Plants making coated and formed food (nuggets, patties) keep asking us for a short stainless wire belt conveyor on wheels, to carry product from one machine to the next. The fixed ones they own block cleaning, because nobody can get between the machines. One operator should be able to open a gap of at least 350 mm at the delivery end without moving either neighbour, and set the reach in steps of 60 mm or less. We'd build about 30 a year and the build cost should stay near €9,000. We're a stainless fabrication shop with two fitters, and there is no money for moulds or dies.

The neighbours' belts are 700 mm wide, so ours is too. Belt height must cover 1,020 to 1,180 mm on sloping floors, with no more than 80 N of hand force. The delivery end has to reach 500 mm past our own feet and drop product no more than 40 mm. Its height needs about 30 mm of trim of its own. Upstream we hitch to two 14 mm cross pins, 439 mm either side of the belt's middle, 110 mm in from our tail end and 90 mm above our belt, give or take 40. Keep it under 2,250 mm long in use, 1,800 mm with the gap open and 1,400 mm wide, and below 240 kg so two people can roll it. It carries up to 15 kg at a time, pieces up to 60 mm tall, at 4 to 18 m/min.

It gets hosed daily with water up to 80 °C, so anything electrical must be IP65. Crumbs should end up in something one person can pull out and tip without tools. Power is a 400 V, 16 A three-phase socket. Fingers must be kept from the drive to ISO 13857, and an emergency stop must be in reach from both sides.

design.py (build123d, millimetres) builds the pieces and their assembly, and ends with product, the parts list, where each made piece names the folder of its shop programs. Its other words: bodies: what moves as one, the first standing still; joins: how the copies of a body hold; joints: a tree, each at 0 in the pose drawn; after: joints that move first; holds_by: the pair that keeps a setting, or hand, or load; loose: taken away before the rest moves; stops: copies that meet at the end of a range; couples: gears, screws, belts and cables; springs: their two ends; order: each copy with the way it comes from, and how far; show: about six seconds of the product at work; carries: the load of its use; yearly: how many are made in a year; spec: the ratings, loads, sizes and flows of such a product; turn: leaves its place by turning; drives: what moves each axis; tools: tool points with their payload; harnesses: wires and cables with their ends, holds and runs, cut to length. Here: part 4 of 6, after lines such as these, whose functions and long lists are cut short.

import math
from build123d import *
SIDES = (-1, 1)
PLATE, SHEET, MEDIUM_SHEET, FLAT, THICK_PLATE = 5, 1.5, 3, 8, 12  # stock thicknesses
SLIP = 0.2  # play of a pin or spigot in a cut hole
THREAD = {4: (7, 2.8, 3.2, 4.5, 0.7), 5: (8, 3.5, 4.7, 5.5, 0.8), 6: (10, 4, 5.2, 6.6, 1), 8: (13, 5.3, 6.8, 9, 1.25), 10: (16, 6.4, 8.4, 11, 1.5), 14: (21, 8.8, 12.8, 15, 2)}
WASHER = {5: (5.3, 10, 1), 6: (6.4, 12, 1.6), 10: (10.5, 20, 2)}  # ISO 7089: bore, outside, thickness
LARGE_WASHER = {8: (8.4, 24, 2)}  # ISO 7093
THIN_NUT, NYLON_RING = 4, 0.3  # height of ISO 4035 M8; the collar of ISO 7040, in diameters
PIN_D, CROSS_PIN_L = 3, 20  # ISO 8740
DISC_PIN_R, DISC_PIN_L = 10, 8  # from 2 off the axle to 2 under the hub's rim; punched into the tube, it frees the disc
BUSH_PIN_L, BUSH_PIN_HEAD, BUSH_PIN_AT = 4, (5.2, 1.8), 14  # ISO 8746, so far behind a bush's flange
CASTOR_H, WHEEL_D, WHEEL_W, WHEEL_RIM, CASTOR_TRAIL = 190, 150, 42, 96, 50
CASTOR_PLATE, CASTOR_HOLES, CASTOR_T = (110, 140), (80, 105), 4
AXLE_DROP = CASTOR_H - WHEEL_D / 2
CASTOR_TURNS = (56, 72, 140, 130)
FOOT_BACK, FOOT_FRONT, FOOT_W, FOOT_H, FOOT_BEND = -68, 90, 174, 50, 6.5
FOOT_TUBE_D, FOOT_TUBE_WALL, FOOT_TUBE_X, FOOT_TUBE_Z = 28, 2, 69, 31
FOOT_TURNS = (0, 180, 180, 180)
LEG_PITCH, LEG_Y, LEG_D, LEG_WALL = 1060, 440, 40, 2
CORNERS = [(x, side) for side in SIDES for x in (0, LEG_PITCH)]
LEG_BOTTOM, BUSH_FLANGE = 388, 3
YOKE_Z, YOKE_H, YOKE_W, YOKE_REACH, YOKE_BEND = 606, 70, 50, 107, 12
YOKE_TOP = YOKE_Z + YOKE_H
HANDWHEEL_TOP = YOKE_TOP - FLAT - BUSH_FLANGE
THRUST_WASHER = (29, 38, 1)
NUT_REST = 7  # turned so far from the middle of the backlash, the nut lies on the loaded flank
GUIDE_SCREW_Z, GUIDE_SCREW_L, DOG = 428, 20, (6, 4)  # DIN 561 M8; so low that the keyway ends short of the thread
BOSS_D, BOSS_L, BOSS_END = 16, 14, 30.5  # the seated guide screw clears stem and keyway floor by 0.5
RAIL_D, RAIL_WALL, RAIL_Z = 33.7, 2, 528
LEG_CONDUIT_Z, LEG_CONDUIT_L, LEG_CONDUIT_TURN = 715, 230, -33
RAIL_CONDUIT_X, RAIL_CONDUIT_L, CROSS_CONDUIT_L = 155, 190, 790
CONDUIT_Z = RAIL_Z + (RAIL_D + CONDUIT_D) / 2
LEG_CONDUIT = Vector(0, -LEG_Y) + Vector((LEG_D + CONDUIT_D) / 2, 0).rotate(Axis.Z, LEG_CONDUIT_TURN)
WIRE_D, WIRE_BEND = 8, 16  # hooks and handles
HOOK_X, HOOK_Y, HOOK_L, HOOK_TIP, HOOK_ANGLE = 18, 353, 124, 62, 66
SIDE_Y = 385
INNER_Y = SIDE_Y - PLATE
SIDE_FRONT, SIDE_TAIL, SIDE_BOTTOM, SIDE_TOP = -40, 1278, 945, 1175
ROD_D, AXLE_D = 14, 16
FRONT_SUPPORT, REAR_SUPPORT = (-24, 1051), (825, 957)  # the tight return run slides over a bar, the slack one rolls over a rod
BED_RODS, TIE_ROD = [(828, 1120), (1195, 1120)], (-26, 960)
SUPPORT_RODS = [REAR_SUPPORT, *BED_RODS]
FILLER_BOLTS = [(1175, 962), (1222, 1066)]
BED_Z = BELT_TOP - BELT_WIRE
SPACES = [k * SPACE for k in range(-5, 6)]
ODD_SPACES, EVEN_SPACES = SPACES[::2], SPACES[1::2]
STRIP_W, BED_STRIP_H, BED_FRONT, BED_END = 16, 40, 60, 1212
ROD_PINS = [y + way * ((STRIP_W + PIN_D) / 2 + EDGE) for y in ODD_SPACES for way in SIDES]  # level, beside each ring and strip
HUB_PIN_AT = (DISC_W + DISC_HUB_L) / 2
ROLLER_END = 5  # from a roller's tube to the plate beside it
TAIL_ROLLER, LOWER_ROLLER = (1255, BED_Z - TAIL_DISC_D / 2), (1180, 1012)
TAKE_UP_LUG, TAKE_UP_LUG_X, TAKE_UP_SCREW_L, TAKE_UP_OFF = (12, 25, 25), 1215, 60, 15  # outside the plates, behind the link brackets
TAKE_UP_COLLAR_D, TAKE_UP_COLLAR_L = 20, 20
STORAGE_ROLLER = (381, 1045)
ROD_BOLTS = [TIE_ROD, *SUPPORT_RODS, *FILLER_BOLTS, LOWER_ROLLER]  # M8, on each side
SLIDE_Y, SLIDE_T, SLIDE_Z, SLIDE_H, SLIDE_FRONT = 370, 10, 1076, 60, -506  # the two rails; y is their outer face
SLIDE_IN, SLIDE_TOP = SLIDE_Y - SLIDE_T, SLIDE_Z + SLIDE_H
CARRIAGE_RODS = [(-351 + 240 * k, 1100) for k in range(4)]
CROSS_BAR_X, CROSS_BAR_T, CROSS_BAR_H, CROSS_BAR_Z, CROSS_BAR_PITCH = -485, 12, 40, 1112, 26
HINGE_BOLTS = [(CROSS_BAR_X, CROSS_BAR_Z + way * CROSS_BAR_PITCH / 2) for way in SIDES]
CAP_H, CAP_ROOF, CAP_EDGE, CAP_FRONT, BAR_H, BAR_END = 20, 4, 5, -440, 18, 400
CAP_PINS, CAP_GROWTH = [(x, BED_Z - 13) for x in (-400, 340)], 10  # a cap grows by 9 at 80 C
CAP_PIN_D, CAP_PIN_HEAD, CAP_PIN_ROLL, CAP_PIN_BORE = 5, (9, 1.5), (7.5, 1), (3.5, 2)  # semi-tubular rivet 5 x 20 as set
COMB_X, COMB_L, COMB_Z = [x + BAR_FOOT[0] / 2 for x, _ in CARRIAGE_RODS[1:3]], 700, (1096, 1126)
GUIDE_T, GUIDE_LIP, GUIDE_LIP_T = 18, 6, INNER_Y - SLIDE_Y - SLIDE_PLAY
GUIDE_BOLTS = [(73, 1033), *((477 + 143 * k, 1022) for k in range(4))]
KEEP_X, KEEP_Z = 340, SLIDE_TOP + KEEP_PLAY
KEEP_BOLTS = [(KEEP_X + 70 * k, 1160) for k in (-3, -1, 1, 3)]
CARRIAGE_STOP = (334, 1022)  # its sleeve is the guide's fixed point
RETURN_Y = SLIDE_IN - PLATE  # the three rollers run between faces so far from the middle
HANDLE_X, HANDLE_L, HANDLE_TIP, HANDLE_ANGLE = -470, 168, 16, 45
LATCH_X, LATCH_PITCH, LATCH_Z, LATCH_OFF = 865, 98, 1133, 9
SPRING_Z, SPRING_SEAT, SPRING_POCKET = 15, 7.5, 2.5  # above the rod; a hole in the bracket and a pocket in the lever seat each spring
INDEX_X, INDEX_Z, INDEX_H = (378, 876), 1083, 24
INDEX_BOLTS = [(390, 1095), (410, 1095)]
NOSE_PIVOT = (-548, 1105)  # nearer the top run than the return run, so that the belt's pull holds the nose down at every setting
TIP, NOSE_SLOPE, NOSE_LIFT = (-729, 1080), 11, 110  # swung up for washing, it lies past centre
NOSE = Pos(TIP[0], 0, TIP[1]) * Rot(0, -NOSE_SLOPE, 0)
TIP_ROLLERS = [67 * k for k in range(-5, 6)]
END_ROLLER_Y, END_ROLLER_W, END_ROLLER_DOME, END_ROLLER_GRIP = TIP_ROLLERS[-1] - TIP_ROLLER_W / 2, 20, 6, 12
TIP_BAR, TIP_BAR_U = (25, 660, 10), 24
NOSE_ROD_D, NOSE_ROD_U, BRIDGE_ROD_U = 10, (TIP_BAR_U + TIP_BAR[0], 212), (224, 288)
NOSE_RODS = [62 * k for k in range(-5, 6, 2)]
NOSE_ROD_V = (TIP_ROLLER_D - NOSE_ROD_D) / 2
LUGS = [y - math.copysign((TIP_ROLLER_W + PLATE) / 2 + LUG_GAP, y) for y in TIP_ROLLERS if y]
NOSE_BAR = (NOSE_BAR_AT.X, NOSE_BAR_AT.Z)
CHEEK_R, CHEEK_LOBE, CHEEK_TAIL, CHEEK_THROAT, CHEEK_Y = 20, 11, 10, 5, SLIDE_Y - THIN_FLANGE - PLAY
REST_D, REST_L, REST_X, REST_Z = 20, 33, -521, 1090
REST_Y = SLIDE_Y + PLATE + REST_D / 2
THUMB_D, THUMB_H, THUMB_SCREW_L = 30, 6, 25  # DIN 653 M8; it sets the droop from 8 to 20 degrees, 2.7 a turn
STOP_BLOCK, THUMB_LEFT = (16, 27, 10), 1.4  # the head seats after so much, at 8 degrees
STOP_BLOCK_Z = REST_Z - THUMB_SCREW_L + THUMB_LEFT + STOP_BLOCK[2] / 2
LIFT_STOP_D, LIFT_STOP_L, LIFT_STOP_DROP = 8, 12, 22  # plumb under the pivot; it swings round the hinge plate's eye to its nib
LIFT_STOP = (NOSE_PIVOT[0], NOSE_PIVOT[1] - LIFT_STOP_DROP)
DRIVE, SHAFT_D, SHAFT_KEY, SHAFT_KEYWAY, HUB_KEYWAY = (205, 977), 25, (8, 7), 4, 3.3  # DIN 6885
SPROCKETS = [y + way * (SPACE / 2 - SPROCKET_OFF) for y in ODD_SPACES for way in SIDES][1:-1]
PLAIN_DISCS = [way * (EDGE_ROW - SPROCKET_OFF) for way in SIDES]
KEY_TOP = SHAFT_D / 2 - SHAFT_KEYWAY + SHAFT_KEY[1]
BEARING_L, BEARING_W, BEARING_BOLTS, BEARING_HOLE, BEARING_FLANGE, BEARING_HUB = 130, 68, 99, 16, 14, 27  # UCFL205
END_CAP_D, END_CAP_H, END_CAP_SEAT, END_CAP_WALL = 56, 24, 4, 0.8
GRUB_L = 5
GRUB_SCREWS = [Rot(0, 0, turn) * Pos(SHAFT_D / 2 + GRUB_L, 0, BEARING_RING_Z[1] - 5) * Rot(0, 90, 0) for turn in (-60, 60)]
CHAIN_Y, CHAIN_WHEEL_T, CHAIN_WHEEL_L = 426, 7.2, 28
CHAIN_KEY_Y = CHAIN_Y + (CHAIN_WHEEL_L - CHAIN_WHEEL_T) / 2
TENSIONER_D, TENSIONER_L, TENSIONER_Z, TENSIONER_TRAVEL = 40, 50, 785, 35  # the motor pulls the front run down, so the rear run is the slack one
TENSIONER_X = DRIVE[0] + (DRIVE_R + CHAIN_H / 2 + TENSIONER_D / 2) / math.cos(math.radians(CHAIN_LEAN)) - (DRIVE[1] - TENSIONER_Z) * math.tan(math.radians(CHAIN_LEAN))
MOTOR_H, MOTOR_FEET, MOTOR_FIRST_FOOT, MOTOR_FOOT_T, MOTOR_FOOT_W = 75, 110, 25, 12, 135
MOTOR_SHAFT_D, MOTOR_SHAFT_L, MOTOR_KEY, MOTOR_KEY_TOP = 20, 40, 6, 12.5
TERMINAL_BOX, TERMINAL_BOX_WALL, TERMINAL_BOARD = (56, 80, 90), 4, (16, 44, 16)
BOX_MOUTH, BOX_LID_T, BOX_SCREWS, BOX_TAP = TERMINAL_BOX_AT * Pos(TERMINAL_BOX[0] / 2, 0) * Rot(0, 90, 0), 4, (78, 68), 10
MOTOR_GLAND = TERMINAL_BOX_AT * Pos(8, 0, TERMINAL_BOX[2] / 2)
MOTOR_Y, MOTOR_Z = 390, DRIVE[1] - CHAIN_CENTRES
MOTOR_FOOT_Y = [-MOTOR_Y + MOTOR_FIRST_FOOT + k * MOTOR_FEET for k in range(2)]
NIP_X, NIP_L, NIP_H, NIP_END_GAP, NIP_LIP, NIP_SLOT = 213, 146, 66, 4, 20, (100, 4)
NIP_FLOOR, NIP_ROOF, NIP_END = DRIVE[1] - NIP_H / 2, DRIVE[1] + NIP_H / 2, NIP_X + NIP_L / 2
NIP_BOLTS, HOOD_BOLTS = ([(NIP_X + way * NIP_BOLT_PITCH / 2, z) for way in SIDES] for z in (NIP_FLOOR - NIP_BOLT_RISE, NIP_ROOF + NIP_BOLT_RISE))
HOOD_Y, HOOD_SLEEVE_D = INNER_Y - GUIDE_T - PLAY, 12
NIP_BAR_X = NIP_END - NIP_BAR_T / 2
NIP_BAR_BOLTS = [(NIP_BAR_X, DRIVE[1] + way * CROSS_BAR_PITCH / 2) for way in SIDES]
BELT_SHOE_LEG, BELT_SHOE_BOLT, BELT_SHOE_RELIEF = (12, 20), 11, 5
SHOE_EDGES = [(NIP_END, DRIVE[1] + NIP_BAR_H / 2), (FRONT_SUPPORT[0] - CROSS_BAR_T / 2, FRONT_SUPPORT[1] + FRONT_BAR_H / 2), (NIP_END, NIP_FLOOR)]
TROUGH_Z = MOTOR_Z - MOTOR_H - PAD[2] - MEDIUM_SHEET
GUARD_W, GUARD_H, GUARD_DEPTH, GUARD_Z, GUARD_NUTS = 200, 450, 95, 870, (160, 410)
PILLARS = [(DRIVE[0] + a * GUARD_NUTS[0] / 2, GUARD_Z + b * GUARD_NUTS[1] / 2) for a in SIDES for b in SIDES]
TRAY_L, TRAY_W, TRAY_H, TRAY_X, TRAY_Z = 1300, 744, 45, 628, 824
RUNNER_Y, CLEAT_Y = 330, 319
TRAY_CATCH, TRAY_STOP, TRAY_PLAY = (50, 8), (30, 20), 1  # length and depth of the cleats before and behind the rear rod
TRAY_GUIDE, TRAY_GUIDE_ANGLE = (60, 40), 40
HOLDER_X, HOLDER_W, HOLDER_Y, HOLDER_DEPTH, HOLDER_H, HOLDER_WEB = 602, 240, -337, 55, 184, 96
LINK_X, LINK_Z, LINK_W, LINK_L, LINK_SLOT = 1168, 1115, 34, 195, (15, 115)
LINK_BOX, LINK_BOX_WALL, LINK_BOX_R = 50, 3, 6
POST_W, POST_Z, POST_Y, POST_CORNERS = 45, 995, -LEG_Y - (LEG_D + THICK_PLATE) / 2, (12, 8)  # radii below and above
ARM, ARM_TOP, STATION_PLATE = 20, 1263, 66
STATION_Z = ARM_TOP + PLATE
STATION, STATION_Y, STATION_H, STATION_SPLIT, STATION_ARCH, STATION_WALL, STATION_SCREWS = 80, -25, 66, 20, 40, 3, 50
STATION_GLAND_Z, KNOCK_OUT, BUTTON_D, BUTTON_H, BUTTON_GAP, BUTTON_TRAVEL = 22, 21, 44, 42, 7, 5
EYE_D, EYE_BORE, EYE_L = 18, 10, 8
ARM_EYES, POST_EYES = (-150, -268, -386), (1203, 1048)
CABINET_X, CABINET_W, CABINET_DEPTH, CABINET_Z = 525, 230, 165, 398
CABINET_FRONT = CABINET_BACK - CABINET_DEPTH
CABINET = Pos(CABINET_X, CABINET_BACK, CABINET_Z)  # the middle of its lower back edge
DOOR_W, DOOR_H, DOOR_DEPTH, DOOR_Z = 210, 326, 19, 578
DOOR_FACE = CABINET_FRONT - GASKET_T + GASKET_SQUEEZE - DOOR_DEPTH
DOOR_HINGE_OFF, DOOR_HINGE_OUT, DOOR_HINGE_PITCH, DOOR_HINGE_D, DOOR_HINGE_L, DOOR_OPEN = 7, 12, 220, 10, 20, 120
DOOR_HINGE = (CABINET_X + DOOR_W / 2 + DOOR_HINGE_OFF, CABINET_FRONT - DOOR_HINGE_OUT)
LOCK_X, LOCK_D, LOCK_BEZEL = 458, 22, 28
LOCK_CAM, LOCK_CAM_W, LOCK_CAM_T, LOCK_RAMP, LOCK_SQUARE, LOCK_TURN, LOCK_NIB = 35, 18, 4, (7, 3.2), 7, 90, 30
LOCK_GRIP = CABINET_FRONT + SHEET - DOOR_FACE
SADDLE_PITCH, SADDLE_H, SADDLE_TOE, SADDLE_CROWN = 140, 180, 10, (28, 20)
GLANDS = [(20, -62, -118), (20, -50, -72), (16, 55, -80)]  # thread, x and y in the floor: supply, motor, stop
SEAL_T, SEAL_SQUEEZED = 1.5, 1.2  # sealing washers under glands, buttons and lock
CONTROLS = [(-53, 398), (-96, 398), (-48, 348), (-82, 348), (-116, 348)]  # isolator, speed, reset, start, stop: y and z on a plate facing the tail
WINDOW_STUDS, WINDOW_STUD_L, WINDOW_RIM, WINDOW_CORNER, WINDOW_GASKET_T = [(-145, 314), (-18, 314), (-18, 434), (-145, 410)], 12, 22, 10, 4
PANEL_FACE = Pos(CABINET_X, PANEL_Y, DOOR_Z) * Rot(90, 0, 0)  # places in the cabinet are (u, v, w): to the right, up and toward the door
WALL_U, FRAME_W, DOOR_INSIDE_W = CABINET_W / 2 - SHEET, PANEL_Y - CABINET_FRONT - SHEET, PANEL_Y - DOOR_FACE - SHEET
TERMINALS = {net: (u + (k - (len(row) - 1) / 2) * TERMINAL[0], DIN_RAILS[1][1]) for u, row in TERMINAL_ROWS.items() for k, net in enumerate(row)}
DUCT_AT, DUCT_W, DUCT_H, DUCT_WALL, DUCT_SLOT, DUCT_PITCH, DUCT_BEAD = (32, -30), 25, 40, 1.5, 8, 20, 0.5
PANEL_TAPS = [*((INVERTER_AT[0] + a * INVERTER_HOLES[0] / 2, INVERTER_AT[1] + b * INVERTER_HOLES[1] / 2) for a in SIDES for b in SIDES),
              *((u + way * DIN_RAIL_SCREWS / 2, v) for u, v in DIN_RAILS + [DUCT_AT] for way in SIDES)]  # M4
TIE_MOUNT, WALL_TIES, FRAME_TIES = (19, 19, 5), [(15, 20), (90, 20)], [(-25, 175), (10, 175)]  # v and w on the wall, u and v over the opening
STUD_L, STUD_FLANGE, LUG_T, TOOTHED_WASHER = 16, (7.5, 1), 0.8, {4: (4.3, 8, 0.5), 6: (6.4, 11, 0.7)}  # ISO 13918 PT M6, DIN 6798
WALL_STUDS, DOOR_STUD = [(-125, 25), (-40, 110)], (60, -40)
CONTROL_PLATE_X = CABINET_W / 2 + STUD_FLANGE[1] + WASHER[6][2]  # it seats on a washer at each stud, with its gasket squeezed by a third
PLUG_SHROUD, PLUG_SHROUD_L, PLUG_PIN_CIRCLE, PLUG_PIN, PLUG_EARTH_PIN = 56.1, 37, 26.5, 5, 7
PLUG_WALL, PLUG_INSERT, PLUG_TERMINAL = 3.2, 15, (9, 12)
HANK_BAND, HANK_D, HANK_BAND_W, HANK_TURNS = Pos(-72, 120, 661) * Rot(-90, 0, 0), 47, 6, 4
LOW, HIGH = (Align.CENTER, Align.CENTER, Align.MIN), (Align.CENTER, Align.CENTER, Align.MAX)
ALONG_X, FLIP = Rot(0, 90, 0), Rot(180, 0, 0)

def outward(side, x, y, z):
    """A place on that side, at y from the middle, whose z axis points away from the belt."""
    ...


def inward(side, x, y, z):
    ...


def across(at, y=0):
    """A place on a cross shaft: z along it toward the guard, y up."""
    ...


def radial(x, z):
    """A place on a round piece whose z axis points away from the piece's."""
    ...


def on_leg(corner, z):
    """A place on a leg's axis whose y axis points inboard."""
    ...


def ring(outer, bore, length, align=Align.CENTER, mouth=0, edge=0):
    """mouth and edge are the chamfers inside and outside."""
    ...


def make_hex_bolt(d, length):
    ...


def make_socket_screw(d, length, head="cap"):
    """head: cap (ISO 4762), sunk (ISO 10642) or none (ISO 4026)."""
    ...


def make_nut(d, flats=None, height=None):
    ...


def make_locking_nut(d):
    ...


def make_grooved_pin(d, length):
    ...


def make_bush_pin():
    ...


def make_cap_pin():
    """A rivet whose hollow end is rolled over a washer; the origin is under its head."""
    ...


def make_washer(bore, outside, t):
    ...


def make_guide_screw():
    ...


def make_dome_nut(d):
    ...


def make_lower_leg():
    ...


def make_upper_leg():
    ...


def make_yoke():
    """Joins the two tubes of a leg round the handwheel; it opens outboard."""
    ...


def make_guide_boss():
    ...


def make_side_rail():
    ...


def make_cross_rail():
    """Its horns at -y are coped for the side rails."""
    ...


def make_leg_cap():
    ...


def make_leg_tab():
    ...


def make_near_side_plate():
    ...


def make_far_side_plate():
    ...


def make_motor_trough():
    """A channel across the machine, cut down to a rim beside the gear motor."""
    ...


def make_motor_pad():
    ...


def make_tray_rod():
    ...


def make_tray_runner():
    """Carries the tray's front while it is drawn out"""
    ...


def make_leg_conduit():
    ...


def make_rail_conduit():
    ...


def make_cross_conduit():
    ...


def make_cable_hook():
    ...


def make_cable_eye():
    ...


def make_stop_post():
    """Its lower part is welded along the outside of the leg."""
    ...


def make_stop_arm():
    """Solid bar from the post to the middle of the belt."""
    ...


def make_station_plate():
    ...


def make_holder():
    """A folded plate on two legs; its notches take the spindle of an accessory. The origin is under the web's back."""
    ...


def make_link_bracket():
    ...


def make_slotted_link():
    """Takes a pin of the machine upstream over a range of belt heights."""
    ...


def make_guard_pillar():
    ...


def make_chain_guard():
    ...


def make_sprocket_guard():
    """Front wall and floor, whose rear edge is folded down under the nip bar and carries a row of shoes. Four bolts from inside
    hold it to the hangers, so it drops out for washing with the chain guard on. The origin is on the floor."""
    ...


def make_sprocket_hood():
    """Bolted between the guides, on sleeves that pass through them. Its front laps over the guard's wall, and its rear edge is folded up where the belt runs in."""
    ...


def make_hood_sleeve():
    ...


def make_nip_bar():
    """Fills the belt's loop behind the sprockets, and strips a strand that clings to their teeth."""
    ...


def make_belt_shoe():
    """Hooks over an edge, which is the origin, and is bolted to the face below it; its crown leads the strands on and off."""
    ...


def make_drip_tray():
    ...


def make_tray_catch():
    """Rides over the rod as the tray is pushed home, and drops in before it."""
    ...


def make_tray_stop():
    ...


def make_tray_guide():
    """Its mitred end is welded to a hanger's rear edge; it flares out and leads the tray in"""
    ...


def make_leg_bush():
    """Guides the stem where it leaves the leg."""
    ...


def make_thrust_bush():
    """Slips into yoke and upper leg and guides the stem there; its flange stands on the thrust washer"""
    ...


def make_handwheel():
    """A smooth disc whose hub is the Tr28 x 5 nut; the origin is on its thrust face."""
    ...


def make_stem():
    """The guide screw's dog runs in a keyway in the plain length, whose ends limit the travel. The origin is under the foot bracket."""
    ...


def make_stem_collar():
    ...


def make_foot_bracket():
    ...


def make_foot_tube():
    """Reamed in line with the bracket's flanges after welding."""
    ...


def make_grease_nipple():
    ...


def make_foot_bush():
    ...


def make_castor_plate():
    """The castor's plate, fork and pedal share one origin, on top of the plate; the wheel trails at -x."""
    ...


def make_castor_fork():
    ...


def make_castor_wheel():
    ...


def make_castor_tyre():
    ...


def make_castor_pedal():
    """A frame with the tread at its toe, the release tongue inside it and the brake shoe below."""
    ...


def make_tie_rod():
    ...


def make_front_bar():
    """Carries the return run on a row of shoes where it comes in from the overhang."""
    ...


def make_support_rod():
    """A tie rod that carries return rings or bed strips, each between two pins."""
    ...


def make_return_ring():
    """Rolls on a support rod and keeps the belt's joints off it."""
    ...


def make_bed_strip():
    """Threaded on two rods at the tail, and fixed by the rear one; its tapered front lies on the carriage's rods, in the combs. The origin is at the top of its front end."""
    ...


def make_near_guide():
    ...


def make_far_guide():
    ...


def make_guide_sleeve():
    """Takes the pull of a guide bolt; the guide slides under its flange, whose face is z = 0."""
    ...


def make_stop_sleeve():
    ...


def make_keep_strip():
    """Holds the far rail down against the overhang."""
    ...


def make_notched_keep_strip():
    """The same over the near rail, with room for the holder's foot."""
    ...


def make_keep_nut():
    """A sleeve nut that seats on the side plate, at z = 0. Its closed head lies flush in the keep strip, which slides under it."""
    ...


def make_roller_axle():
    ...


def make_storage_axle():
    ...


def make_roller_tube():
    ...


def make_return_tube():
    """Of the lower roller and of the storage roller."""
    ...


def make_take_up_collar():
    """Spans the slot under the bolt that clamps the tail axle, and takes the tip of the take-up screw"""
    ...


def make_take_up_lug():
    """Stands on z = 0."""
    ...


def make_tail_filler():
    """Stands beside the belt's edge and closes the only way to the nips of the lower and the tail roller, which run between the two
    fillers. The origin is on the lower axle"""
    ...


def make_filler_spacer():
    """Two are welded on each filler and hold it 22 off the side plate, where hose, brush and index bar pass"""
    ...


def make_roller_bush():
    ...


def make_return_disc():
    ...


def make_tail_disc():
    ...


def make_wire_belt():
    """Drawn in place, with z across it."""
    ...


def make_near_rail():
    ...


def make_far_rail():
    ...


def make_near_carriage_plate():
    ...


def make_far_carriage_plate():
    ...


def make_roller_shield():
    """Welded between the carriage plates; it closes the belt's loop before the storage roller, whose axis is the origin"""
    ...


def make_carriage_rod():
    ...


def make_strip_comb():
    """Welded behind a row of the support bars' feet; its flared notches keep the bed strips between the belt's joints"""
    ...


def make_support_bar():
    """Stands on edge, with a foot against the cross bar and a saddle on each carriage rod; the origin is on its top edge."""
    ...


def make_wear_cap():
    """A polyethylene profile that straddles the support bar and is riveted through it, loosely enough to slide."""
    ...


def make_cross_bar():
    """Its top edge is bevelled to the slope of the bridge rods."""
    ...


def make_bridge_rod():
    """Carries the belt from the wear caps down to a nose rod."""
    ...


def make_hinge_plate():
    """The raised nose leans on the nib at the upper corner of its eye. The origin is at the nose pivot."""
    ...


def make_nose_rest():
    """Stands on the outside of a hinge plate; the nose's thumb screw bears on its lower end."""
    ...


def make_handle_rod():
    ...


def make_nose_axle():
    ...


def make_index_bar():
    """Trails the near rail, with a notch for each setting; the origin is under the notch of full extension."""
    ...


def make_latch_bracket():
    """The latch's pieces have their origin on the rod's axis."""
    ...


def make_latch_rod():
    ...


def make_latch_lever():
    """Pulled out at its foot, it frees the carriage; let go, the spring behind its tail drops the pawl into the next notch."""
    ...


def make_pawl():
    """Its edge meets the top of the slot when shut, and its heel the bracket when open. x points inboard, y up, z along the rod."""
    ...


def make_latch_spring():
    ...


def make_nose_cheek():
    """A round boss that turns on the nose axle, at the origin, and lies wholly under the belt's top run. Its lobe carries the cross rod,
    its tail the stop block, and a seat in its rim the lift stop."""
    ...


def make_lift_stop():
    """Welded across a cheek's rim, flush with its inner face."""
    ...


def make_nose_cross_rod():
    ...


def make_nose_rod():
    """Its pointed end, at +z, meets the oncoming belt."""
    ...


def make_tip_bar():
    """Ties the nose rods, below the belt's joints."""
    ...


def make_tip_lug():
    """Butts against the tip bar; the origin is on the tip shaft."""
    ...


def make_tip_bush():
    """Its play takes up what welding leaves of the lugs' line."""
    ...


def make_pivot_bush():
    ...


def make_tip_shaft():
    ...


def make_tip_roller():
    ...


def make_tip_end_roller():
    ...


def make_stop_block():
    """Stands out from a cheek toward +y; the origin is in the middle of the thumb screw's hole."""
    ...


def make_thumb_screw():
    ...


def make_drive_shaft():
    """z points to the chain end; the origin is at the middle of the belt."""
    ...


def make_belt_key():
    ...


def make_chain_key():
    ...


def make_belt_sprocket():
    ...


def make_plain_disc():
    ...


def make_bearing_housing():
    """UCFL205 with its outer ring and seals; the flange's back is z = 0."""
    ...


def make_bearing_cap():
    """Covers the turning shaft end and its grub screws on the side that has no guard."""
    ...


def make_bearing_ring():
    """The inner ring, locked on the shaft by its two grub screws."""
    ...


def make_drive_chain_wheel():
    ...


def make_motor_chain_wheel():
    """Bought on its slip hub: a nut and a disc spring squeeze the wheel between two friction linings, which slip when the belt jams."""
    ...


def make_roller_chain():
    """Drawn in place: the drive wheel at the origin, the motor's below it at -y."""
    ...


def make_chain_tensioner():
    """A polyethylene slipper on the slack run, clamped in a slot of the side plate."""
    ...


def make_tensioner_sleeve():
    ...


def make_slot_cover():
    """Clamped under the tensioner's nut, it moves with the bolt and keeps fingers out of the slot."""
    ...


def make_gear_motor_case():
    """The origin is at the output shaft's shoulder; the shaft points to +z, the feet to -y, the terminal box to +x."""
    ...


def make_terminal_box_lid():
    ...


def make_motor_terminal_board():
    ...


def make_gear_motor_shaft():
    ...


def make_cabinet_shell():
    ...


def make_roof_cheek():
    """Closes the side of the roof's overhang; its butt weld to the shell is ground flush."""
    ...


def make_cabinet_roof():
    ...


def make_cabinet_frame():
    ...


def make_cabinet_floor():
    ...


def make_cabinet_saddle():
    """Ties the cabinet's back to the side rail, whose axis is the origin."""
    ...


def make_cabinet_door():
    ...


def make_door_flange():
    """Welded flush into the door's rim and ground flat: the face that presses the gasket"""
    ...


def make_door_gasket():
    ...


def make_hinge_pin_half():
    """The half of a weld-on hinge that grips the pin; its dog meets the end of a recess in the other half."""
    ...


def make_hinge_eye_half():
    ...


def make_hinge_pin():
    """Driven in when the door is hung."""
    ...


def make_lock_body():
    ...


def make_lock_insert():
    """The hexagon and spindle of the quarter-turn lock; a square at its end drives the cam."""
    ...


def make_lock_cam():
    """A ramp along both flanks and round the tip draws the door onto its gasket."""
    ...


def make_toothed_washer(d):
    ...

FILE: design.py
def make_plug_pin(d):
    with BuildPart() as part:
        Cylinder(d / 2, PLUG_SHROUD_L - 1, align=HIGH)
        fillet(part.edges().sort_by(Axis.Z)[0], 0.4 * d)
        Cylinder(d / 2, PLUG_INSERT, align=LOW)
        with Locations((0, 0, PLUG_INSERT)):  # screw terminal
            Cylinder(PLUG_TERMINAL[0] / 2, PLUG_TERMINAL[1], align=LOW)
    return part.part


def make_hank_band():
    return ring(HANK_D + 2, HANK_D, HANK_BAND_W)


FEET = [Pos(x, side * LEG_Y, CASTOR_H) * Rot(0, 0, turn) for (x, side), turn in zip(CORNERS, FOOT_TURNS)]
FORKS = [Pos(x, side * LEG_Y, CASTOR_H) * Rot(0, 0, turn) for (x, side), turn in zip(CORNERS, CASTOR_TURNS)]
WHEELS = [fork * across((-CASTOR_TRAIL, -AXLE_DROP)) for fork in FORKS]
LATCHES = [Pos(LATCH_X + k * LATCH_PITCH, -SIDE_Y - LATCH_OFF, LATCH_Z) for k in range(2)]
LATCH_SPRINGS = [latch * across((0, SPRING_Z), LATCH_OFF) for latch in LATCHES]  # each stands on the side plate
BELT_SHOES = [Pos(x, y, z) * Rot(0, 0, turn) for (x, z), turn in zip(SHOE_EDGES, (0, 180, 0)) for y in ODD_SPACES]
STATION_AT = Pos(0, STATION_Y, STATION_Z)
EYES = [*(across((0, ARM_TOP + EYE_D / 2), y) for y in ARM_EYES), *(Pos(0, POST_Y - (THICK_PLATE + EYE_D) / 2, z) for z in POST_EYES)]
MOTOR = (DRIVE[0], MOTOR_Z)
MOTOR_ENTRY = across(MOTOR, -MOTOR_Y) * MOTOR_GLAND
MOTOR_BOARD = MOTOR_ENTRY * Pos(0, 0, TERMINAL_BOX_WALL - TERMINAL_BOX[2])
MOTOR_LID = across(MOTOR, -MOTOR_Y) * BOX_MOUTH
STATION_ENTRY = STATION_AT * outward(-1, 0, STATION / 2, STATION_GLAND_Z)
LOCK = across((LOCK_X, DOOR_Z), DOOR_FACE)
CONTROL_PLACES = [CABINET * Pos(CONTROL_PLATE_X + MEDIUM_SHEET, y, z) * ALONG_X for y, z in CONTROLS]
EARTH_STUDS = [*(PANEL_FACE * Pos(WALL_U, v, w) * Rot(0, -90, 0) for v, w in WALL_STUDS), PANEL_FACE * Pos(*DOOR_STUD, DOOR_INSIDE_W) * FLIP]
TIE_MOUNTS = [*(PANEL_FACE * Pos(WALL_U, v, w) * Rot(0, -90, 90) for v, w in WALL_TIES), *(PANEL_FACE * Pos(u, v, FRAME_W) * FLIP for u, v in FRAME_TIES)]  # x along the loom

if __name__ == "__main__":
    def copies(piece, places):
        return [place * piece for place in places]

    hinges = [Pos(*DOOR_HINGE, DOOR_Z + way * DOOR_HINGE_PITCH / 2) for way in SIDES]
    terminals = [PANEL_FACE * Pos(*at) for at in TERMINALS.values()]
    lugs = [stud * Pos(0, 0, STUD_FLANGE[1] + WASHER[6][2] + LUG_T) for stud in EARTH_STUDS]
    device_screws = [PANEL_FACE * Pos(*at, w) for at, w in zip(PANEL_TAPS, [3] * 4 + [1] * 4 + [DUCT_WALL] * 2)]
    glands = [CABINET * Pos(x, y) for _, x, y in GLANDS]
    large_entries, small_entries = [glands[0] * FLIP, glands[1] * FLIP, MOTOR_ENTRY], [glands[2] * FLIP, STATION_ENTRY]
    on_seal = Pos(0, 0, SEAL_SQUEEZED)
    lid_seats = [MOTOR_LID * place * Pos(0, 0, BOX_LID_T) for place in GridLocations(*BOX_SCREWS, 2, 2)]
    bearings = [outward(side, DRIVE[0], SIDE_Y, DRIVE[1]) for side in SIDES]
    castor_bolts = [foot * hole for foot in FEET for hole in GridLocations(*CASTOR_HOLES, 2, 2)]

    cross_pins = [Pos(x, y, z) * ALONG_X for x, z in SUPPORT_RODS for y in ROD_PINS] + [Pos(TIP[0], y, TIP[1]) for y in TIP_ROLLERS]
    take_ups = [Pos(0, side * (SIDE_Y + TAKE_UP_OFF), TAIL_ROLLER[1]) for side in SIDES]
    tray_guides = [Pos(DRIVE[0] + GUARD_W / 2, side * INNER_Y, TRAY_Z + TRAY_H / 2) * Rot(90 - side * 90, 0, TRAY_GUIDE_ANGLE) for side in SIDES]
    cleats = {way: [Pos(LEG_PITCH + way * (ROD_D + TRAY_PLAY) / 2, side * CLEAT_Y, TRAY_Z) * Rot(0, 0, 90 - way * 90) for side in SIDES] for way in SIDES}
    window_studs = [CABINET * Pos(CABINET_W / 2, y, z) * ALONG_X for y, z in WINDOW_STUDS]
    rests = [Pos(REST_X, side * REST_Y) * Rot(0, 0, 90 - side * 90) for side in SIDES]
    leg_bushes = [on_leg(corner, LEG_BOTTOM) * FLIP for corner in CORNERS]
    foot_bushes = [foot * outward(side, FOOT_TUBE_X, FOOT_W / 2, FOOT_TUBE_Z) for side in SIDES for foot in FEET]
    tail_discs = [across(TAIL_ROLLER, y) * Rot(0, 0, 180) for y in SPACES]
    return_discs = [inward(math.copysign(1, y), x, abs(y), z) for x, z in (LOWER_ROLLER, STORAGE_ROLLER) for y in ODD_SPACES]
    shoe_seats = [shoe * radial(BELT_SHOE_LEG[0], -BELT_SHOE_BOLT) for shoe in BELT_SHOES]
    guide_bolts = [inward(side, x, INNER_Y - GUIDE_T, z) for side in SIDES for x, z in GUIDE_BOLTS]
    cap_pins = [across(at, y - STRIP_W / 2) for y in EVEN_SPACES for at in CAP_PINS]
    assembly = Compound(children=[
        Pos(0, PLATE / 2 - SIDE_Y, SIDE_BOTTOM) * make_near_side_plate(),  # Near side plate-1
        Pos(0, SIDE_Y - PLATE / 2, SIDE_BOTTOM) * make_far_side_plate(),  # Far side plate-1
        *copies(make_lower_leg(), [on_leg(corner, LEG_BOTTOM) for corner in CORNERS]),  # Lower leg
        *copies(make_yoke(), [on_leg(corner, YOKE_Z) for corner in CORNERS]),  # Yoke
        *copies(make_upper_leg(), [on_leg(corner, YOKE_TOP) for corner in CORNERS]),  # Upper leg
        *copies(make_guide_boss(), [on_leg(corner, GUIDE_SCREW_Z) * outward(1, 0, BOSS_END, 0) for corner in CORNERS]),  # Guide boss
        *copies(make_leg_cap(), [on_leg(corner, SIDE_TOP - PLATE) for corner in CORNERS]),  # Leg cap
        *copies(make_leg_tab(), [on_leg(corner, SIDE_BOTTOM) for corner in CORNERS]),  # Leg tab
        *copies(make_side_rail(), [Pos(LEG_PITCH / 2, side * LEG_Y, RAIL_Z) for side in SIDES]),  # Side rail
        *copies(make_cross_rail(), [Pos(x, 0, RAIL_Z) * Rot(0, 0, turn) for x, turn in ((0, 90), (LEG_PITCH, -90))]),  # Cross rail
        *copies(make_tray_rod(), [across((x, TRAY_Z - ROD_D / 2)) for x in (0, LEG_PITCH)]),  # Tray rod
        *copies(make_tray_runner(), [Pos(LEG_PITCH / 2, side * RUNNER_Y, TRAY_Z - ROD_D / 2) * ALONG_X for side in SIDES]),  # Tray runner
        Pos(DRIVE[0], 0, TROUGH_Z) * make_motor_trough(),  # Motor trough-1
        *copies(make_motor_pad(), [Pos(DRIVE[0], y, MOTOR_Z - MOTOR_H) for y in MOTOR_FOOT_Y]),  # Motor pad
        *copies(make_guard_pillar(), [outward(-1, x, SIDE_Y, z) for x, z in PILLARS]),  # Guard pillar
        Pos(LEG_CONDUIT.X, LEG_CONDUIT.Y, LEG_CONDUIT_Z) * make_leg_conduit(),  # Leg conduit-1
        Pos(RAIL_CONDUIT_X, -LEG_Y, CONDUIT_Z) * ALONG_X * make_rail_conduit(),  # Rail conduit-1
        across((LEG_PITCH, CONDUIT_Z)) * make_cross_conduit(),  # Cross conduit-1
        *copies(make_cable_hook(), [Pos(HOOK_X, side * HOOK_Y, YOKE_TOP + WIRE_D / 2) * Rot(0, -90, 0) for side in SIDES]),  # Cable hook
        Pos(0, POST_Y, POST_Z) * make_stop_post(),  # Stop post-1
        Pos(0, 0, ARM_TOP) * make_stop_arm(),  # Stop arm-1
        STATION_AT * make_station_plate(),  # Station plate-1
        *copies(make_cable_eye(), EYES),  # Cable eye
        Pos(HOLDER_X, HOLDER_Y, SIDE_TOP) * make_holder(),  # Holder-1
        *copies(make_link_bracket(), [Pos(LINK_X, side * (SIDE_Y + LINK_BOX / 2), LINK_Z + LINK_BOX / 2) for side in SIDES]),  # Link bracket
        *copies(make_slotted_link(), [Pos(LINK_X, side * (SIDE_Y + LINK_BOX + FLAT / 2), LINK_Z) for side in SIDES]),  # Slotted link
        inward(-1, DRIVE[0], SIDE_Y + GUARD_DEPTH, GUARD_Z) * make_chain_guard(),  # Chain guard-1
        *copies(make_nut(8), [outward(-1, x, SIDE_Y + GUARD_DEPTH, z) for x, z in PILLARS]),  # Pillar nut
        *copies(make_dome_nut(8), [outward(-1, x, SIDE_Y + GUARD_DEPTH + THREAD[8][2], z) for x, z in PILLARS]),  # Guard nut
        Pos(TRAY_X, 0, TRAY_Z) * make_drip_tray(),  # Drip tray-1
        *copies(make_tray_catch(), cleats[-1]),  # Tray catch
        *copies(make_tray_stop(), cleats[1]),  # Tray stop
        *copies(make_tray_guide(), tray_guides),  # Tray guide
        Pos(NIP_X, 0, NIP_FLOOR) * make_sprocket_guard(),  # Sprocket guard-1
        *copies(make_hex_bolt(6, 10), [inward(side, x, INNER_Y - SHEET, z) for side in SIDES for x, z in NIP_BOLTS]),  # Sprocket guard bolt
        Pos(NIP_X, 0, NIP_ROOF) * make_sprocket_hood(),  # Sprocket hood-1
        *copies(make_hood_sleeve(), [inward(side, x, INNER_Y, z) for side in SIDES for x, z in HOOD_BOLTS]),  # Hood sleeve
        *copies(make_hex_bolt(6, 30), [inward(side, x, HOOD_Y - SHEET, z) for side in SIDES for x, z in HOOD_BOLTS]),  # Hood bolt
        *copies(make_dome_nut(6), [outward(side, x, SIDE_Y, z) for side in SIDES for x, z in HOOD_BOLTS]),  # Hood nut
        Pos(NIP_BAR_X, 0, DRIVE[1]) * make_nip_bar(),  # Nip bar-1
        *copies(make_hex_bolt(5, 16), [outward(side, x, SIDE_Y, z) for side in SIDES for x, z in NIP_BAR_BOLTS]),  # Nip bar bolt
        *copies(make_belt_shoe(), BELT_SHOES),  # Belt shoe
        *copies(make_washer(*WASHER[5]), shoe_seats),  # Shoe washer
        *copies(make_hex_bolt(5, 20), [seat * Pos(0, 0, WASHER[5][2]) for seat in shoe_seats]),  # Shoe bolt
        *copies(make_dome_nut(5), [seat * Pos(0, 0, -BELT_SHOE_LEG[0] - SHEET) * FLIP for seat in shoe_seats[-len(ODD_SPACES):]]),  # Shoe nut

        *copies(make_leg_bush(), leg_bushes),  # Leg bush
        *copies(make_thrust_bush(), [on_leg(corner, YOKE_TOP - FLAT) * FLIP for corner in CORNERS]),  # Thrust bush
        *copies(make_washer(*THRUST_WASHER), [on_leg(corner, HANDWHEEL_TOP) for corner in CORNERS]),  # Thrust washer
        *copies(make_handwheel(), [on_leg(corner, HANDWHEEL_TOP) * Rot(0, 0, NUT_REST) for corner in CORNERS]),  # Handwheel
        *copies(make_stem(), [on_leg(corner, CASTOR_H) for corner in CORNERS]),  # Stem
        *copies(make_guide_screw(), [on_leg(corner, GUIDE_SCREW_Z) * outward(1, 0, BOSS_END, 0) for corner in CORNERS]),  # Guide screw
        *copies(make_stem_collar(), [foot * Pos(0, 0, PLATE) for foot in FEET]),  # Stem collar
        *copies(make_foot_bracket(), FEET),  # Foot bracket
        *copies(make_foot_tube(), [foot * across((FOOT_TUBE_X, FOOT_TUBE_Z)) for foot in FEET]),  # Foot tube
        *copies(make_foot_bush(), foot_bushes),  # Foot bush
        *copies(make_grease_nipple(), [foot * Pos(FOOT_TUBE_X, 0, FOOT_TUBE_Z + FOOT_TUBE_D / 2) for foot in FEET]),  # Grease nipple
        *copies(make_bush_pin(), [bush * radial(x, -BUSH_PIN_AT) for row, x in ((leg_bushes, LEG_D / 2), (foot_bushes, -FOOT_TUBE_D / 2)) for bush in row]),  # Bush pin
        *copies(make_castor_plate(), FEET),  # Castor plate
        *copies(make_castor_fork(), FORKS),  # Castor fork
        *copies(make_castor_pedal(), FORKS),  # Castor pedal
        *copies(make_castor_wheel(), WHEELS),  # Castor wheel
        *copies(make_castor_tyre(), WHEELS),  # Castor tyre
        *copies(make_washer(*WASHER[10]), [place * Pos(0, 0, PLATE) for place in castor_bolts]),  # Castor washer
        *copies(make_hex_bolt(10, 25), [place * Pos(0, 0, PLATE + WASHER[10][2]) for place in castor_bolts]),  # Castor bolt
        *copies(make_locking_nut(10), [place * Pos(0, 0, -CASTOR_T) * FLIP for place in castor_bolts]),  # Castor nut

        across((0, 0)) * make_wire_belt(),  # Wire belt-1
        across(TIE_ROD) * make_tie_rod(),  # Tie rod-1
        Pos(FRONT_SUPPORT[0], 0, FRONT_SUPPORT[1]) * make_front_bar(),  # Front bar-1
        *copies(make_hex_bolt(6, 16), [outward(side, FRONT_SUPPORT[0], SIDE_Y, FRONT_SUPPORT[1]) for side in SIDES]),  # Front bar bolt
        *copies(make_support_rod(), [across(at) * Rot(0, 0, 90) for at in SUPPORT_RODS]),  # Support rod
        *copies(make_return_ring(), [across(REAR_SUPPORT, y) for y in ODD_SPACES]),  # Return ring
        *copies(make_bed_strip(), [Pos(BED_FRONT, y, BED_Z) for y in ODD_SPACES]),  # Bed strip
        *copies(make_roller_axle(), [across(TAIL_ROLLER), across(LOWER_ROLLER)]),  # Roller axle
        across(TAIL_ROLLER) * Rot(0, 0, 180) * make_roller_tube(),  # Roller tube-1
        across(STORAGE_ROLLER) * make_storage_axle(),  # Storage axle-1
        *copies(make_return_tube(), [across(LOWER_ROLLER), across(STORAGE_ROLLER)]),  # Return tube
        *copies(make_tail_filler(), [Pos(LOWER_ROLLER[0], side * (RETURN_Y + MEDIUM_SHEET / 2), LOWER_ROLLER[1]) for side in SIDES]),  # Tail filler
        *copies(make_filler_spacer(), [outward(side, x, INNER_Y, z) for side in SIDES for x, z in FILLER_BOLTS]),  # Filler spacer
        *copies(make_take_up_collar(), [outward(side, TAIL_ROLLER[0], SIDE_Y, TAIL_ROLLER[1]) for side in SIDES]),  # Take-up collar
        *copies(make_hex_bolt(8, 40), [outward(side, TAIL_ROLLER[0], SIDE_Y + TAKE_UP_COLLAR_L, TAIL_ROLLER[1]) for side in SIDES]),  # Take-up bolt
        *copies(make_take_up_lug(), [outward(side, TAKE_UP_LUG_X, SIDE_Y, TAIL_ROLLER[1]) for side in SIDES]),  # Take-up lug
        *copies(make_hex_bolt(8, TAKE_UP_SCREW_L), [place * Pos(TAIL_ROLLER[0] - TAKE_UP_COLLAR_D / 2 - TAKE_UP_SCREW_L, 0) * ALONG_X * FLIP for place in take_ups]),  # Take-up screw
        *copies(make_nut(8), [place * Pos(TAKE_UP_LUG_X - TAKE_UP_LUG[0] / 2, 0) * ALONG_X * FLIP for place in take_ups]),  # Take-up nut
        *copies(make_roller_bush(), [outward(side, x, RETURN_Y - ROLLER_END, z) for x, z in (TAIL_ROLLER, LOWER_ROLLER, STORAGE_ROLLER) for side in SIDES]),  # Roller bush
        *copies(make_tail_disc(), tail_discs),  # Tail disc
        *copies(make_return_disc(), return_discs),  # Return disc
        *copies(make_grooved_pin(PIN_D, DISC_PIN_L), [disc * radial(DISC_PIN_R + DISC_PIN_L / 2, 0) for disc in tail_discs]),  # Tail disc pin
        *copies(make_grooved_pin(PIN_D, DISC_PIN_L), [disc * radial(DISC_PIN_R + DISC_PIN_L / 2, HUB_PIN_AT) for disc in return_discs]),  # Return disc pin
        *copies(make_grooved_pin(PIN_D, CROSS_PIN_L), cross_pins),  # Cross pin
        inward(-1, TENSIONER_X, INNER_Y, TENSIONER_Z) * make_slot_cover(),  # Slot cover-1
        *copies(make_hex_bolt(8, 20), [outward(side, x, SIDE_Y, z) for side in SIDES for x, z in ROD_BOLTS]),  # Rod bolt
        Pos(0, -INNER_Y, SLIDE_Z) * make_near_guide(),  # Near guide-1
        Pos(0, INNER_Y, SLIDE_Z) * make_far_guide(),  # Far guide-1
        *copies(make_guide_sleeve(), guide_bolts),  # Guide sleeve
        *copies(make_socket_screw(8, 30, "sunk"), guide_bolts),  # Guide bolt
        *copies(make_stop_sleeve(), [inward(side, CARRIAGE_STOP[0], INNER_Y, CARRIAGE_STOP[1]) for side in SIDES]),  # Stop sleeve
        *copies(make_socket_screw(8, 30), [inward(side, CARRIAGE_STOP[0], INNER_Y - GUIDE_T, CARRIAGE_STOP[1]) for side in SIDES]),  # Carriage stop screw
        *copies(make_dome_nut(8), [outward(side, x, SIDE_Y, z) for side in SIDES for x, z in GUIDE_BOLTS + [CARRIAGE_STOP]]),  # Guide nut
        Pos(KEEP_X, -INNER_Y, KEEP_Z) * make_notched_keep_strip(),  # Notched keep strip-1
        Pos(KEEP_X, INNER_Y, KEEP_Z) * Rot(0, 0, 180) * make_keep_strip(),  # Keep strip-1
        *copies(make_socket_screw(6, 12, "sunk"), [outward(side, x, SIDE_Y, z) for side in SIDES for x, z in KEEP_BOLTS]),  # Keep screw
        *copies(make_keep_nut(), [inward(side, x, INNER_Y, z) for side in SIDES for x, z in KEEP_BOLTS]),  # Keep nut

        Pos(0, SLIDE_T / 2 - SLIDE_Y, SLIDE_Z) * make_near_rail(),  # Near rail-1
        Pos(0, SLIDE_Y - SLIDE_T / 2, SLIDE_Z) * make_far_rail(),  # Far rail-1
        Pos(STORAGE_ROLLER[0], PLATE / 2 - SLIDE_IN, STORAGE_ROLLER[1]) * make_near_carriage_plate(),  # Near carriage plate-1
        Pos(STORAGE_ROLLER[0], SLIDE_IN - PLATE / 2, STORAGE_ROLLER[1]) * make_far_carriage_plate(),  # Far carriage plate-1
        *copies(make_socket_screw(6, 20, "sunk"), [outward(side, STORAGE_ROLLER[0], SLIDE_IN, STORAGE_ROLLER[1]) for side in SIDES]),  # Storage screw
        Pos(STORAGE_ROLLER[0], 0, STORAGE_ROLLER[1]) * make_roller_shield(),  # Roller shield-1
        *copies(make_carriage_rod(), [across(at) for at in CARRIAGE_RODS]),  # Carriage rod
        *copies(make_socket_screw(8, 25, "sunk"), [outward(side, x, SLIDE_Y, z) for side in SIDES for x, z in CARRIAGE_RODS]),  # Rail screw
        Pos(CROSS_BAR_X, 0, CROSS_BAR_Z) * make_cross_bar(),  # Cross bar-1
        *copies(make_bridge_rod(), [NOSE * Pos(sum(BRIDGE_ROD_U) / 2, y, NOSE_ROD_V) * ALONG_X for y in NOSE_RODS]),  # Bridge rod
        *copies(make_support_bar(), [Pos(0, y, BED_Z - CAP_ROOF) for y in EVEN_SPACES]),  # Support bar
        *copies(make_strip_comb(), [Pos(x, 0, COMB_Z[0]) for x in COMB_X]),  # Strip comb
        *copies(make_wear_cap(), [Pos(CAP_FRONT, y, BED_Z) for y in EVEN_SPACES]),  # Wear cap
        *copies(make_cap_pin(), cap_pins),  # Cap pin
        *copies(make_washer(*WASHER[CAP_PIN_D]), [pin * Pos(0, 0, -STRIP_W) * FLIP for pin in cap_pins]),  # Cap washer
        *copies(make_hinge_plate(), [Pos(NOSE_PIVOT[0], side * (SLIDE_Y + PLATE / 2), NOSE_PIVOT[1]) for side in SIDES]),  # Hinge plate
        *copies(make_hex_bolt(6, 25), [outward(side, x, SLIDE_Y + PLATE, z) for side in SIDES for x, z in HINGE_BOLTS]),  # Hinge bolt
        *copies(make_handle_rod(), [Pos(HANDLE_X, side * (SLIDE_Y + PLATE + WIRE_D / 2), SLIDE_Z) * Rot(0, 0, -side * 90) for side in SIDES]),  # Handle rod
        *copies(make_nose_rest(), [rest * Pos(0, 0, REST_Z + REST_L / 2) for rest in rests]),  # Nose rest
        across(NOSE_PIVOT) * make_nose_axle(),  # Nose axle-1
        *copies(make_hex_bolt(8, 20), [outward(side, NOSE_PIVOT[0], SLIDE_Y + PLATE, NOSE_PIVOT[1]) for side in SIDES]),  # Pivot bolt
        Pos(LATCH_X, -SLIDE_Y - FLAT / 2, INDEX_Z) * make_index_bar(),  # Index bar-1
        *copies(make_hex_bolt(6, 16), [inward(-1, x, SLIDE_IN, z) for x, z in INDEX_BOLTS]),  # Index bolt
        *copies(make_latch_bracket(), LATCHES),  # Latch bracket
        LATCHES[0] * Pos(LATCH_PITCH / 2, 0) * ALONG_X * make_latch_rod(),  # Latch rod-1
        *copies(make_latch_lever(), LATCHES),  # Latch lever
        LATCHES[0] * Plane.YZ.location * make_pawl(),  # Pawl-1
        *copies(make_latch_spring(), LATCH_SPRINGS),  # Latch spring

        *copies(make_nose_cheek(), [Pos(NOSE_PIVOT[0], side * (CHEEK_Y - PLATE / 2), NOSE_PIVOT[1]) for side in SIDES]),  # Nose cheek
        *copies(make_lift_stop(), [across(LIFT_STOP, side * (CHEEK_Y - PLATE + LIFT_STOP_L / 2)) for side in SIDES]),  # Lift stop
        *copies(make_pivot_bush(), [outward(side, NOSE_PIVOT[0], CHEEK_Y, NOSE_PIVOT[1]) for side in SIDES]),  # Pivot bush
        across(NOSE_BAR) * make_nose_cross_rod(),  # Nose cross rod-1
        *copies(make_nose_rod(), [NOSE * Pos(NOSE_ROD_U[0], y, NOSE_ROD_V) * ALONG_X for y in NOSE_RODS]),  # Nose rod
        NOSE * Pos(TIP_BAR_U, 0) * make_tip_bar(),  # Tip bar-1
        *copies(make_tip_lug(), [NOSE * Pos(0, y) for y in LUGS]),  # Tip lug
        *copies(make_tip_bush(), [outward(math.copysign(1, y), TIP[0], abs(y) + PLATE / 2, TIP[1]) for y in LUGS]),  # Tip bush
        across(TIP) * make_tip_shaft(),  # Tip shaft-1
        *copies(make_tip_roller(), [across(TIP, y) for y in TIP_ROLLERS[1:-1]]),  # Tip roller
        *copies(make_tip_end_roller(), [outward(side, TIP[0], END_ROLLER_Y, TIP[1]) for side in SIDES]),  # Tip end roller
        *copies(make_stop_block(), [rest * Pos(0, 0, STOP_BLOCK_Z) for rest in rests]),  # Stop block
        *copies(make_thumb_screw(), [rest * Pos(0, 0, REST_Z - THUMB_SCREW_L) * FLIP for rest in rests]),  # Nose stop screw
        *copies(make_nut(8, height=THIN_NUT), [rest * Pos(0, 0, STOP_BLOCK_Z + STOP_BLOCK[2] / 2) for rest in rests]),  # Nose lock nut

        across(DRIVE) * make_drive_shaft(),  # Drive shaft-1
        across(DRIVE) * Pos(KEY_TOP, 0) * make_belt_key(),  # Belt key-1
        *copies(make_belt_sprocket(), [across(DRIVE, y) for y in SPROCKETS]),  # Belt sprocket
        *copies(make_plain_disc(), [across(DRIVE, y) for y in PLAIN_DISCS]),  # Plain disc
        *copies(make_socket_screw(6, 12, "none"), [across(DRIVE, y) * Pos(KEY_TOP + 12, 0) * ALONG_X for y in SPROCKETS + PLAIN_DISCS + [-CHAIN_Y - CHAIN_WHEEL_L / 2]]),  # Set screw
        *copies(make_bearing_housing(), bearings),  # Bearing housing
        *copies(make_bearing_ring(), bearings),  # Bearing inner ring
        *copies(make_socket_screw(6, GRUB_L, "none"), [bearing * place for bearing in bearings for place in GRUB_SCREWS]),  # Bearing grub screw
        bearings[1] * Pos(0, 0, BEARING_HUB - END_CAP_SEAT) * make_bearing_cap(),  # Bearing cap-1
        *copies(make_hex_bolt(14, 35), [bearing * Pos(way * BEARING_BOLTS / 2, 0, -PLATE) * FLIP for bearing in bearings for way in SIDES]),  # Bearing bolt
        *copies(make_nut(14), [bearing * Pos(way * BEARING_BOLTS / 2, 0, BEARING_FLANGE) for bearing in bearings for way in SIDES]),  # Bearing nut
        across(DRIVE, -CHAIN_KEY_Y) * Pos(KEY_TOP, 0) * make_chain_key(),  # Chain key-1
        across(DRIVE, -CHAIN_Y) * make_drive_chain_wheel(),  # Drive chain wheel-1
        across(MOTOR, -CHAIN_Y) * FLIP * make_motor_chain_wheel(),  # Motor chain wheel-1

        across(MOTOR, CHAIN_WHEEL_L / 2 - CHAIN_Y) * Pos(MOTOR_KEY_TOP + 10, 0) * ALONG_X * make_socket_screw(6, 10, "none"),  # Motor set screw-1
        across(DRIVE, -CHAIN_Y) * make_roller_chain(),  # Roller chain-1
        outward(-1, TENSIONER_X, SIDE_Y, TENSIONER_Z) * make_chain_tensioner(),  # Chain tensioner-1
        outward(-1, TENSIONER_X, SIDE_Y, TENSIONER_Z) * make_tensioner_sleeve(),  # Tensioner sleeve-1
        outward(-1, TENSIONER_X, SIDE_Y + TENSIONER_L, TENSIONER_Z) * make_washer(*LARGE_WASHER[8]),  # Tensioner washer-1
        outward(-1, TENSIONER_X, SIDE_Y + TENSIONER_L + LARGE_WASHER[8][2], TENSIONER_Z) * make_hex_bolt(8, 70),  # Tensioner bolt-1
        inward(-1, TENSIONER_X, INNER_Y - SHEET, TENSIONER_Z) * make_locking_nut(8),  # Tensioner nut-1
        across(MOTOR, -MOTOR_Y) * make_gear_motor_case(),  # Gear motor case-1
        across(MOTOR, -MOTOR_Y) * make_gear_motor_shaft(),  # Gear motor shaft-1
        MOTOR_BOARD * make_motor_terminal_board(),  # Motor terminal board-1
        MOTOR_LID * make_terminal_box_lid(),  # Terminal box lid-1
        *copies(make_toothed_washer(4), lid_seats),  # Lid washer
        *copies(make_socket_screw(4, 12), [seat * Pos(0, 0, TOOTHED_WASHER[4][2]) for seat in lid_seats]),  # Lid screw
        *copies(make_hex_bolt(8, 20), [Pos(DRIVE[0] + way * MOTOR_FEET / 2, y, MOTOR_Z - MOTOR_H + MOTOR_FOOT_T) for way in SIDES for y in MOTOR_FOOT_Y]),  # Motor bolt

        CABINET * make_cabinet_shell(),  # Cabinet shell-1
        CABINET * make_cabinet_floor(),  # Cabinet floor-1
        CABINET * make_cabinet_frame(),  # Cabinet frame-1
        CABINET * make_cabinet_roof(),  # Cabinet roof-1
        *copies(make_roof_cheek(), [CABINET * Pos(way * (CABINET_W - SHEET) / 2, 0) for way in SIDES]),  # Roof cheek
        *copies(make_cabinet_saddle(), [Pos(CABINET_X + way * SADDLE_PITCH / 2, -LEG_Y, RAIL_Z) for way in SIDES]),  # Cabinet saddle
        across((CABINET_X, DOOR_Z), CABINET_FRONT) * make_door_gasket(),  # Door gasket-1
        across((CABINET_X, DOOR_Z), DOOR_FACE) * FLIP * make_cabinet_door(),  # Cabinet door-1
        across((CABINET_X, DOOR_Z), DOOR_FACE + DOOR_DEPTH) * make_door_flange(),  # Door flange-1
        *copies(make_hinge_pin_half(), hinges),  # Hinge pin half
        *copies(make_hinge_eye_half(), hinges),  # Hinge eye half
        *copies(make_hinge_pin(), [place * Pos(0, 0, DOOR_HINGE_L + SLIP) for place in hinges]),  # Hinge pin
        LOCK * make_lock_body(),  # Lock body-1
        LOCK * make_lock_insert(),  # Lock insert-1
        LOCK * make_lock_cam(),  # Lock cam-1
        LOCK * Pos(0, 0, -LOCK_GRIP - LOCK_CAM_T) * FLIP * make_socket_screw(5, 10),  # Cam screw-1
        LOCK * Pos(0, 0, -SHEET) * FLIP * make_nut(LOCK_D, 27, 5),  # Lock nut-1
